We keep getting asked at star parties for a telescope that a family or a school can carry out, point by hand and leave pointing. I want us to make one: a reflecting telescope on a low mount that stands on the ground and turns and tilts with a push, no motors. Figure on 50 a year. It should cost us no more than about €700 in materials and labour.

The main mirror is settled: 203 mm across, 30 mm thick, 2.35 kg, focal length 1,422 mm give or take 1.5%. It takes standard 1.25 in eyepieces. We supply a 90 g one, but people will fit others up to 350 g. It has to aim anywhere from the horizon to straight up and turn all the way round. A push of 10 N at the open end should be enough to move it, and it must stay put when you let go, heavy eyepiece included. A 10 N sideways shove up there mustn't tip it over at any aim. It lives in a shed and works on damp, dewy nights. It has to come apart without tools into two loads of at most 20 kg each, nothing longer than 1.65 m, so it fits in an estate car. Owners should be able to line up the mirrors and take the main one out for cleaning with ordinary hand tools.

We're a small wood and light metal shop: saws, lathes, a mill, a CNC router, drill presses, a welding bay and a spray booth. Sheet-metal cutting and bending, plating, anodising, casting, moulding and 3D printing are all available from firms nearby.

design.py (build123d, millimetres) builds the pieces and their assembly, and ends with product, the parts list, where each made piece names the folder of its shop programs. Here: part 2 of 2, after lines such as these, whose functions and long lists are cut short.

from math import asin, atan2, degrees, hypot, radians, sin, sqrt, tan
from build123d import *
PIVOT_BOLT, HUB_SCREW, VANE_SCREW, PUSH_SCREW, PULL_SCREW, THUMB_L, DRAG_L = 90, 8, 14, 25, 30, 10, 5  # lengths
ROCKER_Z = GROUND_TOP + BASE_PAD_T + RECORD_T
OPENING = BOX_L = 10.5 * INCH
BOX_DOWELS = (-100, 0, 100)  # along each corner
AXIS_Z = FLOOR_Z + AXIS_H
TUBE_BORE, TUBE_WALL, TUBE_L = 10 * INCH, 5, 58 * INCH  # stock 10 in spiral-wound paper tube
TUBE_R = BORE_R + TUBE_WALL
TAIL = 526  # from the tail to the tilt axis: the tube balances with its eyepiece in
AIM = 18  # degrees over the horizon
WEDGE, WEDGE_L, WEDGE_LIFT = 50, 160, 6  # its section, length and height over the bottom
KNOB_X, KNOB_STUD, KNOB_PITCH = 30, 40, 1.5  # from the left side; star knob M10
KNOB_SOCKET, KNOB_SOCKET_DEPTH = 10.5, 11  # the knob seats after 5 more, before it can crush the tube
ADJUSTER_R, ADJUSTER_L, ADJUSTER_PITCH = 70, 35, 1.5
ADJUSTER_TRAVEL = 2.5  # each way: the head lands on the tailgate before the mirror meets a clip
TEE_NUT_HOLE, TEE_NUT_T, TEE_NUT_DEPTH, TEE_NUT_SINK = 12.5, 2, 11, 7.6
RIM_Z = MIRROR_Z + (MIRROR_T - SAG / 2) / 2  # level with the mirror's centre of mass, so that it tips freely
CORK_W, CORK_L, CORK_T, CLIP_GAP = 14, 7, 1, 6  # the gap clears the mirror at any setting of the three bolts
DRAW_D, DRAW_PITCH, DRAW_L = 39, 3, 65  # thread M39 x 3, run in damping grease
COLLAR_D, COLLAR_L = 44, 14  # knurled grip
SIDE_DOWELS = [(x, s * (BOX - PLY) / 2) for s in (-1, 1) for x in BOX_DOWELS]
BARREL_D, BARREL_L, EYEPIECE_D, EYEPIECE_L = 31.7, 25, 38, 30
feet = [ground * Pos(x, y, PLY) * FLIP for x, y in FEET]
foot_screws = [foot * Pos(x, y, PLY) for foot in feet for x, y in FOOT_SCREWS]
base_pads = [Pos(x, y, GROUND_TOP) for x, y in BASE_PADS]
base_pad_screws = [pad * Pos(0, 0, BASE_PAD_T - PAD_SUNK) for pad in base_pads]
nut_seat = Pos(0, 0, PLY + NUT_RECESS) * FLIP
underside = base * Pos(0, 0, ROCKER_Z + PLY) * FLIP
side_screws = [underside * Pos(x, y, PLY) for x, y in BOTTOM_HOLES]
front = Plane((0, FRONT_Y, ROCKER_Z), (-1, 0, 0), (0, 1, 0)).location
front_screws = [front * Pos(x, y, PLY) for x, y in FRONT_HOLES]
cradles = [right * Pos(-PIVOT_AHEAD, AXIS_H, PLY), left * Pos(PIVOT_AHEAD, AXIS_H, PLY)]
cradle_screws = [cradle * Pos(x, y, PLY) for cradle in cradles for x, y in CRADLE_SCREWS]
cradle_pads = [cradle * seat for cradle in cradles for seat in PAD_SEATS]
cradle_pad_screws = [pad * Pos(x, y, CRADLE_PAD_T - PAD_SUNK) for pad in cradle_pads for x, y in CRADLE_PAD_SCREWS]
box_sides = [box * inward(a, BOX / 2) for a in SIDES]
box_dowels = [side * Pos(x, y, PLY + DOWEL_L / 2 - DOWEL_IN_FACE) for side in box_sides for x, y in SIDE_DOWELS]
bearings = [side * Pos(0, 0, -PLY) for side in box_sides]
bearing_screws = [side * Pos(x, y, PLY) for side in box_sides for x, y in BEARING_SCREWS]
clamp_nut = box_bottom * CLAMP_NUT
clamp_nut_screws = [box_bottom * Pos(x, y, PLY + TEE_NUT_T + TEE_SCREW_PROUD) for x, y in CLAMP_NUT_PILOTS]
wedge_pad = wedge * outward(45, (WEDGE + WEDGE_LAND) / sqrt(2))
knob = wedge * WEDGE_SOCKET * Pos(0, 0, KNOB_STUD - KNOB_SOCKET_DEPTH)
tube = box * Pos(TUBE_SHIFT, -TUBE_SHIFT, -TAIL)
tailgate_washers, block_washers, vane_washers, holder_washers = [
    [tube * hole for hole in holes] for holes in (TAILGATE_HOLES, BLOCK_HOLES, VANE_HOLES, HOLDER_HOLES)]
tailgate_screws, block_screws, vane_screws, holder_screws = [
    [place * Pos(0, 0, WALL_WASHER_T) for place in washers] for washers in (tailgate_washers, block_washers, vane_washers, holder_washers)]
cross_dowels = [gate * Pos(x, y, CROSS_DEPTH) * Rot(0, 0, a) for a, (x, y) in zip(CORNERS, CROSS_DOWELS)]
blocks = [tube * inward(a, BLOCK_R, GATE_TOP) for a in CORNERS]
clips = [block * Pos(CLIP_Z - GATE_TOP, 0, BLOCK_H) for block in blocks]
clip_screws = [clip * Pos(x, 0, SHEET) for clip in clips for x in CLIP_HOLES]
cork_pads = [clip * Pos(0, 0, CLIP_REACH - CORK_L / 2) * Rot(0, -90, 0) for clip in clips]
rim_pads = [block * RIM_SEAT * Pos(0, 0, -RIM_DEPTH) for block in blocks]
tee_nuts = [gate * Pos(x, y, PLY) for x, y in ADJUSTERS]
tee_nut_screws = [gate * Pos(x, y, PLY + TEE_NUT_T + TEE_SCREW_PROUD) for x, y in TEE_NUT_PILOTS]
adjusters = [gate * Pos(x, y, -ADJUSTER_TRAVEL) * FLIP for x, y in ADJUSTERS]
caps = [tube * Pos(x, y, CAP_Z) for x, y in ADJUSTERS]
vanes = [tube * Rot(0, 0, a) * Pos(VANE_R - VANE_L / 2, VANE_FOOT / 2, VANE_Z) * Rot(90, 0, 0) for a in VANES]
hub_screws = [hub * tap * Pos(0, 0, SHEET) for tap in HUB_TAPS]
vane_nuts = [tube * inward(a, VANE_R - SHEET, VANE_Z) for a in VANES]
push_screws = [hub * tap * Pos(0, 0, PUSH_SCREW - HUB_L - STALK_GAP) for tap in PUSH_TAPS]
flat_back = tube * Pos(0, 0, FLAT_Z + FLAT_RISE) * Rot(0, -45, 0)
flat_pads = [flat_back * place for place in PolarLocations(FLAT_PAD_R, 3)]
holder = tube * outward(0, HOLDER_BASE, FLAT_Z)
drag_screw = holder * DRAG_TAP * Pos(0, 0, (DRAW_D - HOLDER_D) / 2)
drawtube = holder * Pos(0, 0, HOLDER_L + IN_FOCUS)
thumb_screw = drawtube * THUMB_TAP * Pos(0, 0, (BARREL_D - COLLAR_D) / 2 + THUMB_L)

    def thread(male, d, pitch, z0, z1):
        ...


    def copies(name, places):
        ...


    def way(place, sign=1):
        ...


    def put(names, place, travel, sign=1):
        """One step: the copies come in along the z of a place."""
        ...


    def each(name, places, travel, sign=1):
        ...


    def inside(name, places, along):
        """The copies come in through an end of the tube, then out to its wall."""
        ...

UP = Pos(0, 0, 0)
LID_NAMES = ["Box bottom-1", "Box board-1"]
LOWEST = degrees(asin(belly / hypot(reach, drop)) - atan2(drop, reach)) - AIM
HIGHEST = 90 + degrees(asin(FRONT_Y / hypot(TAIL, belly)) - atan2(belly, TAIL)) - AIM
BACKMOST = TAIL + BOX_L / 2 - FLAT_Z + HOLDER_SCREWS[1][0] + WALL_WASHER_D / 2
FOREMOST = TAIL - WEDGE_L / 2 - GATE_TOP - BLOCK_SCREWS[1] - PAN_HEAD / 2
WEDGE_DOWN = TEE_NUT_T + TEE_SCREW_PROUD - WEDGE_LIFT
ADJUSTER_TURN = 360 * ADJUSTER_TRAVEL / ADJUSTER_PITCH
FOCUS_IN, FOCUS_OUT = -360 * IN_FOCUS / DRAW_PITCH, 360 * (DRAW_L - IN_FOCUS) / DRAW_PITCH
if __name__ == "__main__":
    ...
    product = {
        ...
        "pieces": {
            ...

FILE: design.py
            "Thumb screw": {"bought": "knurled thumb screw M3 x 10, low, head 12 x 2.5", "material": "stainless steel 303", "finish": "stainless steel",
                            "grams": 2.6, "threads": thread(True, 3, 0.5, 0, -THUMB_L)},
            "Drag screw": {"bought": "set screw with nylon tip M3 x 5, socket 1.5", "material": "steel, 45H", "finish": "black steel",
                           "grams": 0.15, "threads": thread(True, 3, 0.5, 0.75, DRAG_L)},
        },
        "bodies": {
            "ground": ["Lower ground board-1"],
            "rocker": ["Record-1", "Lower bottom board-1", "Upper bottom board-1", "Left side-1", "Right side-1", "Front board-1",
                       *copies("Side screw", side_screws), *copies("Front screw", front_screws), *copies("Cradle board", cradles),
                       *copies("Cradle screw", cradle_screws), *copies("Cradle pad", cradle_pads), *copies("Cradle pad screw", cradle_pad_screws)],
            "box": [*copies("Box side", box_sides), *LID_NAMES, *copies("Box dowel", box_dowels), "Clamp nut-1", *copies("Clamp nut screw", clamp_nut_screws),
                    *copies("Side bearing", bearings), *copies("Bearing dowel", bearings), *copies("Bearing screw", bearing_screws)],
            "knob": ["Clamp knob-1"],
            "wedge": ["Clamp wedge-1", "Wedge pad-1"],
            "tube": ["Tube-1", "Handle-1", "Tailgate-1", "Spider hub-1", "Pull screw-1", "Diagonal holder-1", "Flat mirror-1", *copies("Flat pad", flat_pads),
                     "Eyepiece holder-1", "Holder saddle-1", "Drag screw-1", *copies("Holder washer", holder_washers), *copies("Holder screw", holder_screws),
                     *copies("Cross dowel", cross_dowels), *copies("Tailgate washer", tailgate_washers), *copies("Tailgate screw", tailgate_screws),
                     *copies("Tee nut", tee_nuts), *copies("Tee nut screw", tee_nut_screws), *copies("Cork pad", cork_pads), *copies("Rim pad", rim_pads),
                     *copies("Mirror block", blocks), *copies("Block washer", block_washers), *copies("Block screw", block_screws),
                     *copies("Mirror clip", clips), *copies("Clip screw", clip_screws), *copies("Vane", vanes), *copies("Vane washer", vane_washers),
                     *copies("Hub screw", vanes), *copies("Vane screw", vanes), *copies("Vane nut", vanes), *copies("Push screw", push_screws)],
            **{f"bolt {k}": [f"Adjusting bolt-{k}", f"Bolt cap-{k}"] for k in (1, 2, 3)},
            "mirror": ["Main mirror-1"],
            "drawtube": ["Drawtube-1"],
            "eyepiece": ["Eyepiece-1"],
            "thumb screw": ["Thumb screw-1"],
        },

        "joins": [
            *[[a, b, "glue"] for a, b in [
                ("Lower ground board-1", "Upper ground board-1"), ("Lower bottom board-1", "Upper bottom board-1"), ("Record-1", "Lower bottom board-1"),
                ("Left side-1", "Upper bottom board-1"), ("Right side-1", "Upper bottom board-1"), ("Front board-1", "Left side-1"),
                ("Front board-1", "Right side-1"), ("Cradle board-1", "Right side-1"), ("Cradle board-2", "Left side-1"),
                ("Front board-1", "Upper bottom board-1"), ("Front board-1", "Lower bottom board-1"), ("Wedge pad-1", "Clamp wedge-1"),
                ("Handle-1", "Tube-1")]],
            *[[name, "Lower ground board-1", "glue"] for name in copies("Foot", feet)],
            *[[a, b, "glue"] for a in copies("Box side", box_sides) for b in LID_NAMES],
            *[[name, f"Box side-{k // len(SIDE_DOWELS) + 1}", "glue"] for k, name in enumerate(copies("Box dowel", box_dowels))],
            *[[name, LID_NAMES[(1, 0, 0, 1)[k // len(BOX_DOWELS)]], "glue"] for k, name in enumerate(copies("Box dowel", box_dowels))],
            *[[f"{a}-{k}", f"{b}-{k}", "glue"] for k in (1, 2)
              for a, b in [("Side bearing", "Box side"), ("Bearing dowel", "Box side"), ("Bearing dowel", "Side bearing")]],
            *[[a, b, "glue"] for a, b in zip(copies("Cork pad", cork_pads), copies("Mirror clip", clips))],
            *[[a, b, "glue"] for a in copies("Flat pad", flat_pads) for b in ("Flat mirror-1", "Diagonal holder-1")],
            *[[name, "Tailgate-1", "glue"] for name in copies("Cross dowel", cross_dowels)],  # they stay lined up when the screws are out
            *[[a, b, "press"] for a, b in zip(copies("Rim pad", rim_pads), copies("Mirror block", blocks))],
            *[[a, b, "press"] for a, b in zip(copies("Bolt cap", caps), copies("Adjusting bolt", adjusters))],
        ],
        "joints": [
            {"name": "azimuth", "type": "hinge", "on": "ground", "moves": "rocker", "at": [0, 0, ROCKER_Z], "axis": [0, 0, 1],
             "holds_by": ["Record-1", "Base pad-1"]},
            {"name": "altitude", "type": "hinge", "on": "rocker", "moves": "box", "at": [0, 0, AXIS_Z], "axis": [1, 0, 0],
             "range": [LOWEST, HIGHEST], "lifts_off": True, "holds_by": ["Side bearing-1", "Cradle pad-1"]},
            {"name": "knob", "type": "screw", "on": "box", "moves": "knob", "at": clamp_nut.position, "axis": way(knob), "pitch": KNOB_PITCH,
             "range": [0, 360 * (WEDGE_LIFT + KNOB_SOCKET_DEPTH + TEE_NUT_DEPTH) / KNOB_PITCH], "comes_out": True},
            {"name": "wedge", "type": "slide", "on": "box", "moves": "wedge", "at": clamp_nut.position, "axis": way(clamp_nut),
             "range": [WEDGE_DOWN, 0]},
            {"name": "balance", "type": "turn-slide", "on": "box", "moves": "tube", "at": (tube * Pos(0, 0, TAIL)).position, "axis": way(tube),
             "range": {"slide": [BACKMOST, FOREMOST], "turn": [-180, 180]}, "after": {"knob": 360}, "holds_by": ["Box board-1", "Tube-1"]},
            {"name": "focus", "type": "screw", "on": "tube", "moves": "drawtube", "at": drawtube.position, "axis": way(drawtube),
             "pitch": DRAW_PITCH, "range": [FOCUS_IN, FOCUS_OUT], "comes_out": True, "holds_by": ["Drag screw-1", "Drawtube-1"]},
            {"name": "clamp", "type": "screw", "on": "drawtube", "moves": "thumb screw", "at": thumb_screw.position, "axis": way(thumb_screw),
             "pitch": 0.5, "range": [0, 360 * (COLLAR_D - BARREL_D) / 2 / 0.5], "comes_out": True},
            {"name": "eyepiece", "type": "slide", "on": "drawtube", "moves": "eyepiece", "at": drawtube.position, "axis": way(drawtube),
             "range": [0, BARREL_L], "after": {"clamp": 360}, "comes_out": True, "holds_by": ["Thumb screw-1", "Eyepiece-1"]},
            *[{"name": f"collimation {k}", "type": "screw", "on": "tube", "moves": f"bolt {k}", "at": nut.position, "axis": way(tube),
               "pitch": ADJUSTER_PITCH, "range": [-ADJUSTER_TURN, ADJUSTER_TURN]} for k, nut in enumerate(tee_nuts, 1)],
            # Each bolt tips the mirror about the other two caps; here the top bolt tips it and the lower bolts lift it
            {"name": "mirror", "type": "turn-slide", "on": "tube", "moves": "mirror", "at": (tube * Pos(0, ADJUSTER_R / 2, RIM_Z)).position,
             "axis": way(tube), "about": [-1, 0, 0], "range": {"slide": [-ADJUSTER_TRAVEL, CLIP_GAP], "turn": [-2.7, 2.7]}},
        ],

        "stops": [
            {"joint": "altitude", "at": LOWEST, "between": ["Tube-1", "Front board-1"]},
            {"joint": "altitude", "at": HIGHEST, "between": ["Tube-1", "Front board-1"]},
            {"joint": "knob", "at": 0, "between": ["Clamp knob-1", "Clamp wedge-1"]},
            {"joint": "wedge", "at": 0, "between": ["Wedge pad-1", "Tube-1"]},
            {"joint": "wedge", "at": WEDGE_DOWN, "between": ["Clamp wedge-1", "Clamp nut screw-1"]},
            {"joint": "balance.slide", "at": BACKMOST, "between": ["Holder washer-2", "Box side-1"]},
            {"joint": "balance.slide", "at": FOREMOST, "between": ["Block screw-4", "Clamp wedge-1"]},
            {"joint": "focus", "at": FOCUS_IN, "between": ["Drawtube-1", "Eyepiece holder-1"]},
            {"joint": "clamp", "at": 0, "between": ["Thumb screw-1", "Eyepiece-1"]},
            {"joint": "eyepiece", "at": 0, "between": ["Eyepiece-1", "Drawtube-1"]},
            *[{"joint": f"collimation {k}", "at": ADJUSTER_TURN, "between": [f"Adjusting bolt-{k}", "Tailgate-1"]} for k in (1, 2, 3)],
            *[{"joint": f"collimation {k}", "at": -ADJUSTER_TURN, "between": [f"Bolt cap-{k}", f"Tee nut-{k}"]} for k in (1, 2, 3)],
        ],
        "followers": [{"joint": "wedge", "between": ["Clamp wedge-1", "Clamp knob-1"], "toward": -1},
                      {"joint": "mirror.slide", "between": ["Main mirror-1", "Bolt cap-2", "Bolt cap-3"], "toward": -1},
                      {"joint": "mirror.turn", "between": ["Main mirror-1", "Bolt cap-1"], "toward": -1}],
        "order": [
            {"put": ["Lower ground board-1"]},
            put(["Upper ground board-1"], UP, 30),
            *each("Foot", feet, 30), *each("Foot screw", foot_screws, 40),
            *each("Base pad", base_pads, 20), *each("Base pad screw", base_pad_screws, 20),
            put(["Pivot washer-1"], UP, 20), put(["Pivot shim-1"], UP, 20),
            {"group": "rocker", "steps": [
                {"put": ["Lower bottom board-1"]},
                put(["Upper bottom board-1"], UP, 30),
                put(["Left side-1", "Right side-1"], UP, 30), *each("Side screw", side_screws, 70),
                put(["Front board-1"], front, 30), *each("Front screw", front_screws, 60),
                *each("Cradle board", cradles, 30), *each("Cradle screw", cradle_screws, 40),
                *each("Cradle pad", cradle_pads, 20), *each("Cradle pad screw", cradle_pad_screws, 20),
                put(["Record-1"], underside, 20)]},
            put(["@rocker"], UP, 40),
            put(["Pivot bush-1"], UP, 60), put(["Pivot washer-2"], UP, 20), put(["Pivot bolt-1"], UP, 100),
            put(["Pivot washer-3"], nut_seat, 30), put(["Pivot nut-1"], nut_seat, 30),
            {"group": "telescope", "steps": [
                {"group": "box bottom", "steps": [
                    {"put": ["Box bottom-1"]}, put(["Clamp nut-1"], clamp_nut, 20), *each("Clamp nut screw", clamp_nut_screws, 20)]},
                {"put": ["Box side-2"]},
                put(copies("Box dowel", box_dowels)[6:], box_sides[1], 30),
                put(["@box bottom"], box_sides[1], 30), put(["Box board-1"], box_sides[1], 30),
                put(copies("Box dowel", box_dowels)[:6], box_sides[1], 30),
                put(["Box side-1"], box_sides[1], 30),
                *each("Bearing dowel", bearings, 30, -1), *each("Side bearing", bearings, 30, -1), *each("Bearing screw", bearing_screws, 40),
                put(["Tube-1"], tube, TAIL + BOX_L),
                {"group": "wedge", "steps": [{"put": ["Clamp wedge-1"]}, put(["Wedge pad-1"], wedge_pad, 10)]},
                {"put": ["@wedge"], "path": [way(knob, 2), way(tube, TUBE_L)]}, put(["Clamp knob-1"], knob, 50),
                put(["Handle-1"], tube, 30),
                {"group": "eyepiece holder", "steps": [{"put": ["Eyepiece holder-1"]}, put(["Holder saddle-1"], holder, 40)]},
                {"put": ["@eyepiece holder"], "path": [way(holder, -80), way(tube, 250)]},
                *each("Holder washer", holder_washers, 30), *each("Holder screw", holder_screws, 40),
                {"group": "spider", "steps": [
                    {"put": ["Spider hub-1"]},
                    *[put([name], place, 20) for name, place in zip(copies("Vane", vanes), hub_screws)],
                    *each("Hub screw", hub_screws, 15), *each("Push screw", push_screws, 30),
                    put(["Diagonal holder-1"], tube, 30, -1), put(["Pull screw-1"], tube, 40),
                    *each("Flat pad", flat_pads, 10, -1), put(["Flat mirror-1"], flat_back, 20, -1)]},
                put(["@spider"], tube, 250),
                *each("Vane washer", vane_washers, 20), *each("Vane screw", vane_screws, 20), *inside("Vane nut", vane_nuts, 250),
                *[step for k, place in enumerate(blocks, 1) for step in (
                    {"group": f"block {k}", "steps": [
                        {"put": [f"Mirror block-{k}"]}, put([f"Mirror clip-{k}"], place, 20),
                        put([f"Clip screw-{2 * k - 1}", f"Clip screw-{2 * k}"], place, 20),
                        put([f"Rim pad-{k}"], place, 20), put([f"Cork pad-{k}"], cork_pads[k - 1], 10)]},
                    put([f"@block {k}"], tube, 140, -1))],
                *each("Block washer", block_washers, 20), *each("Block screw", block_screws, 30),
                put(["Main mirror-1"], tube, 100, -1),
                {"group": "tailgate", "steps": [
                    {"put": ["Tailgate-1"]}, *each("Cross dowel", cross_dowels, 20), *each("Tee nut", tee_nuts, 20), *each("Tee nut screw", tee_nut_screws, 20),
                    *each("Adjusting bolt", adjusters, 40), *each("Bolt cap", caps, 20)]},
                put(["@tailgate"], tube, 60, -1), *each("Tailgate washer", tailgate_washers, 20), *each("Tailgate screw", tailgate_screws, 30)]},
            put(["@telescope"], UP, 250),
            put(["Drawtube-1"], drawtube, 60), put(["Drag screw-1"], drag_screw, 10),
            put(["Eyepiece-1"], drawtube, 30), put(["Thumb screw-1"], thumb_screw, 10),
        ],
        "show": [
            {"move": {"azimuth": 50, "altitude": 25}, "seconds": 1.5},
            {"move": {"altitude": 90 - AIM}, "seconds": 1.3},
            {"move": {"azimuth": -40, "altitude": 20}, "seconds": 1.7},
            {"move": {"focus": -720, "collimation 1": 180}, "seconds": 0.7},
            {"move": {"focus": 0, "collimation 1": 0}, "seconds": 0.7},
            {"move": {"azimuth": 0, "altitude": 0}, "seconds": 1.2},
        ],
        "spec": {"grams": 28800, "loads": [{"on": "Tube-1", "newtons": 10, "way": [1, 0, 0], "at": (tube * Pos(-TUBE_R, 0, TUBE_L)).position}]},
    }
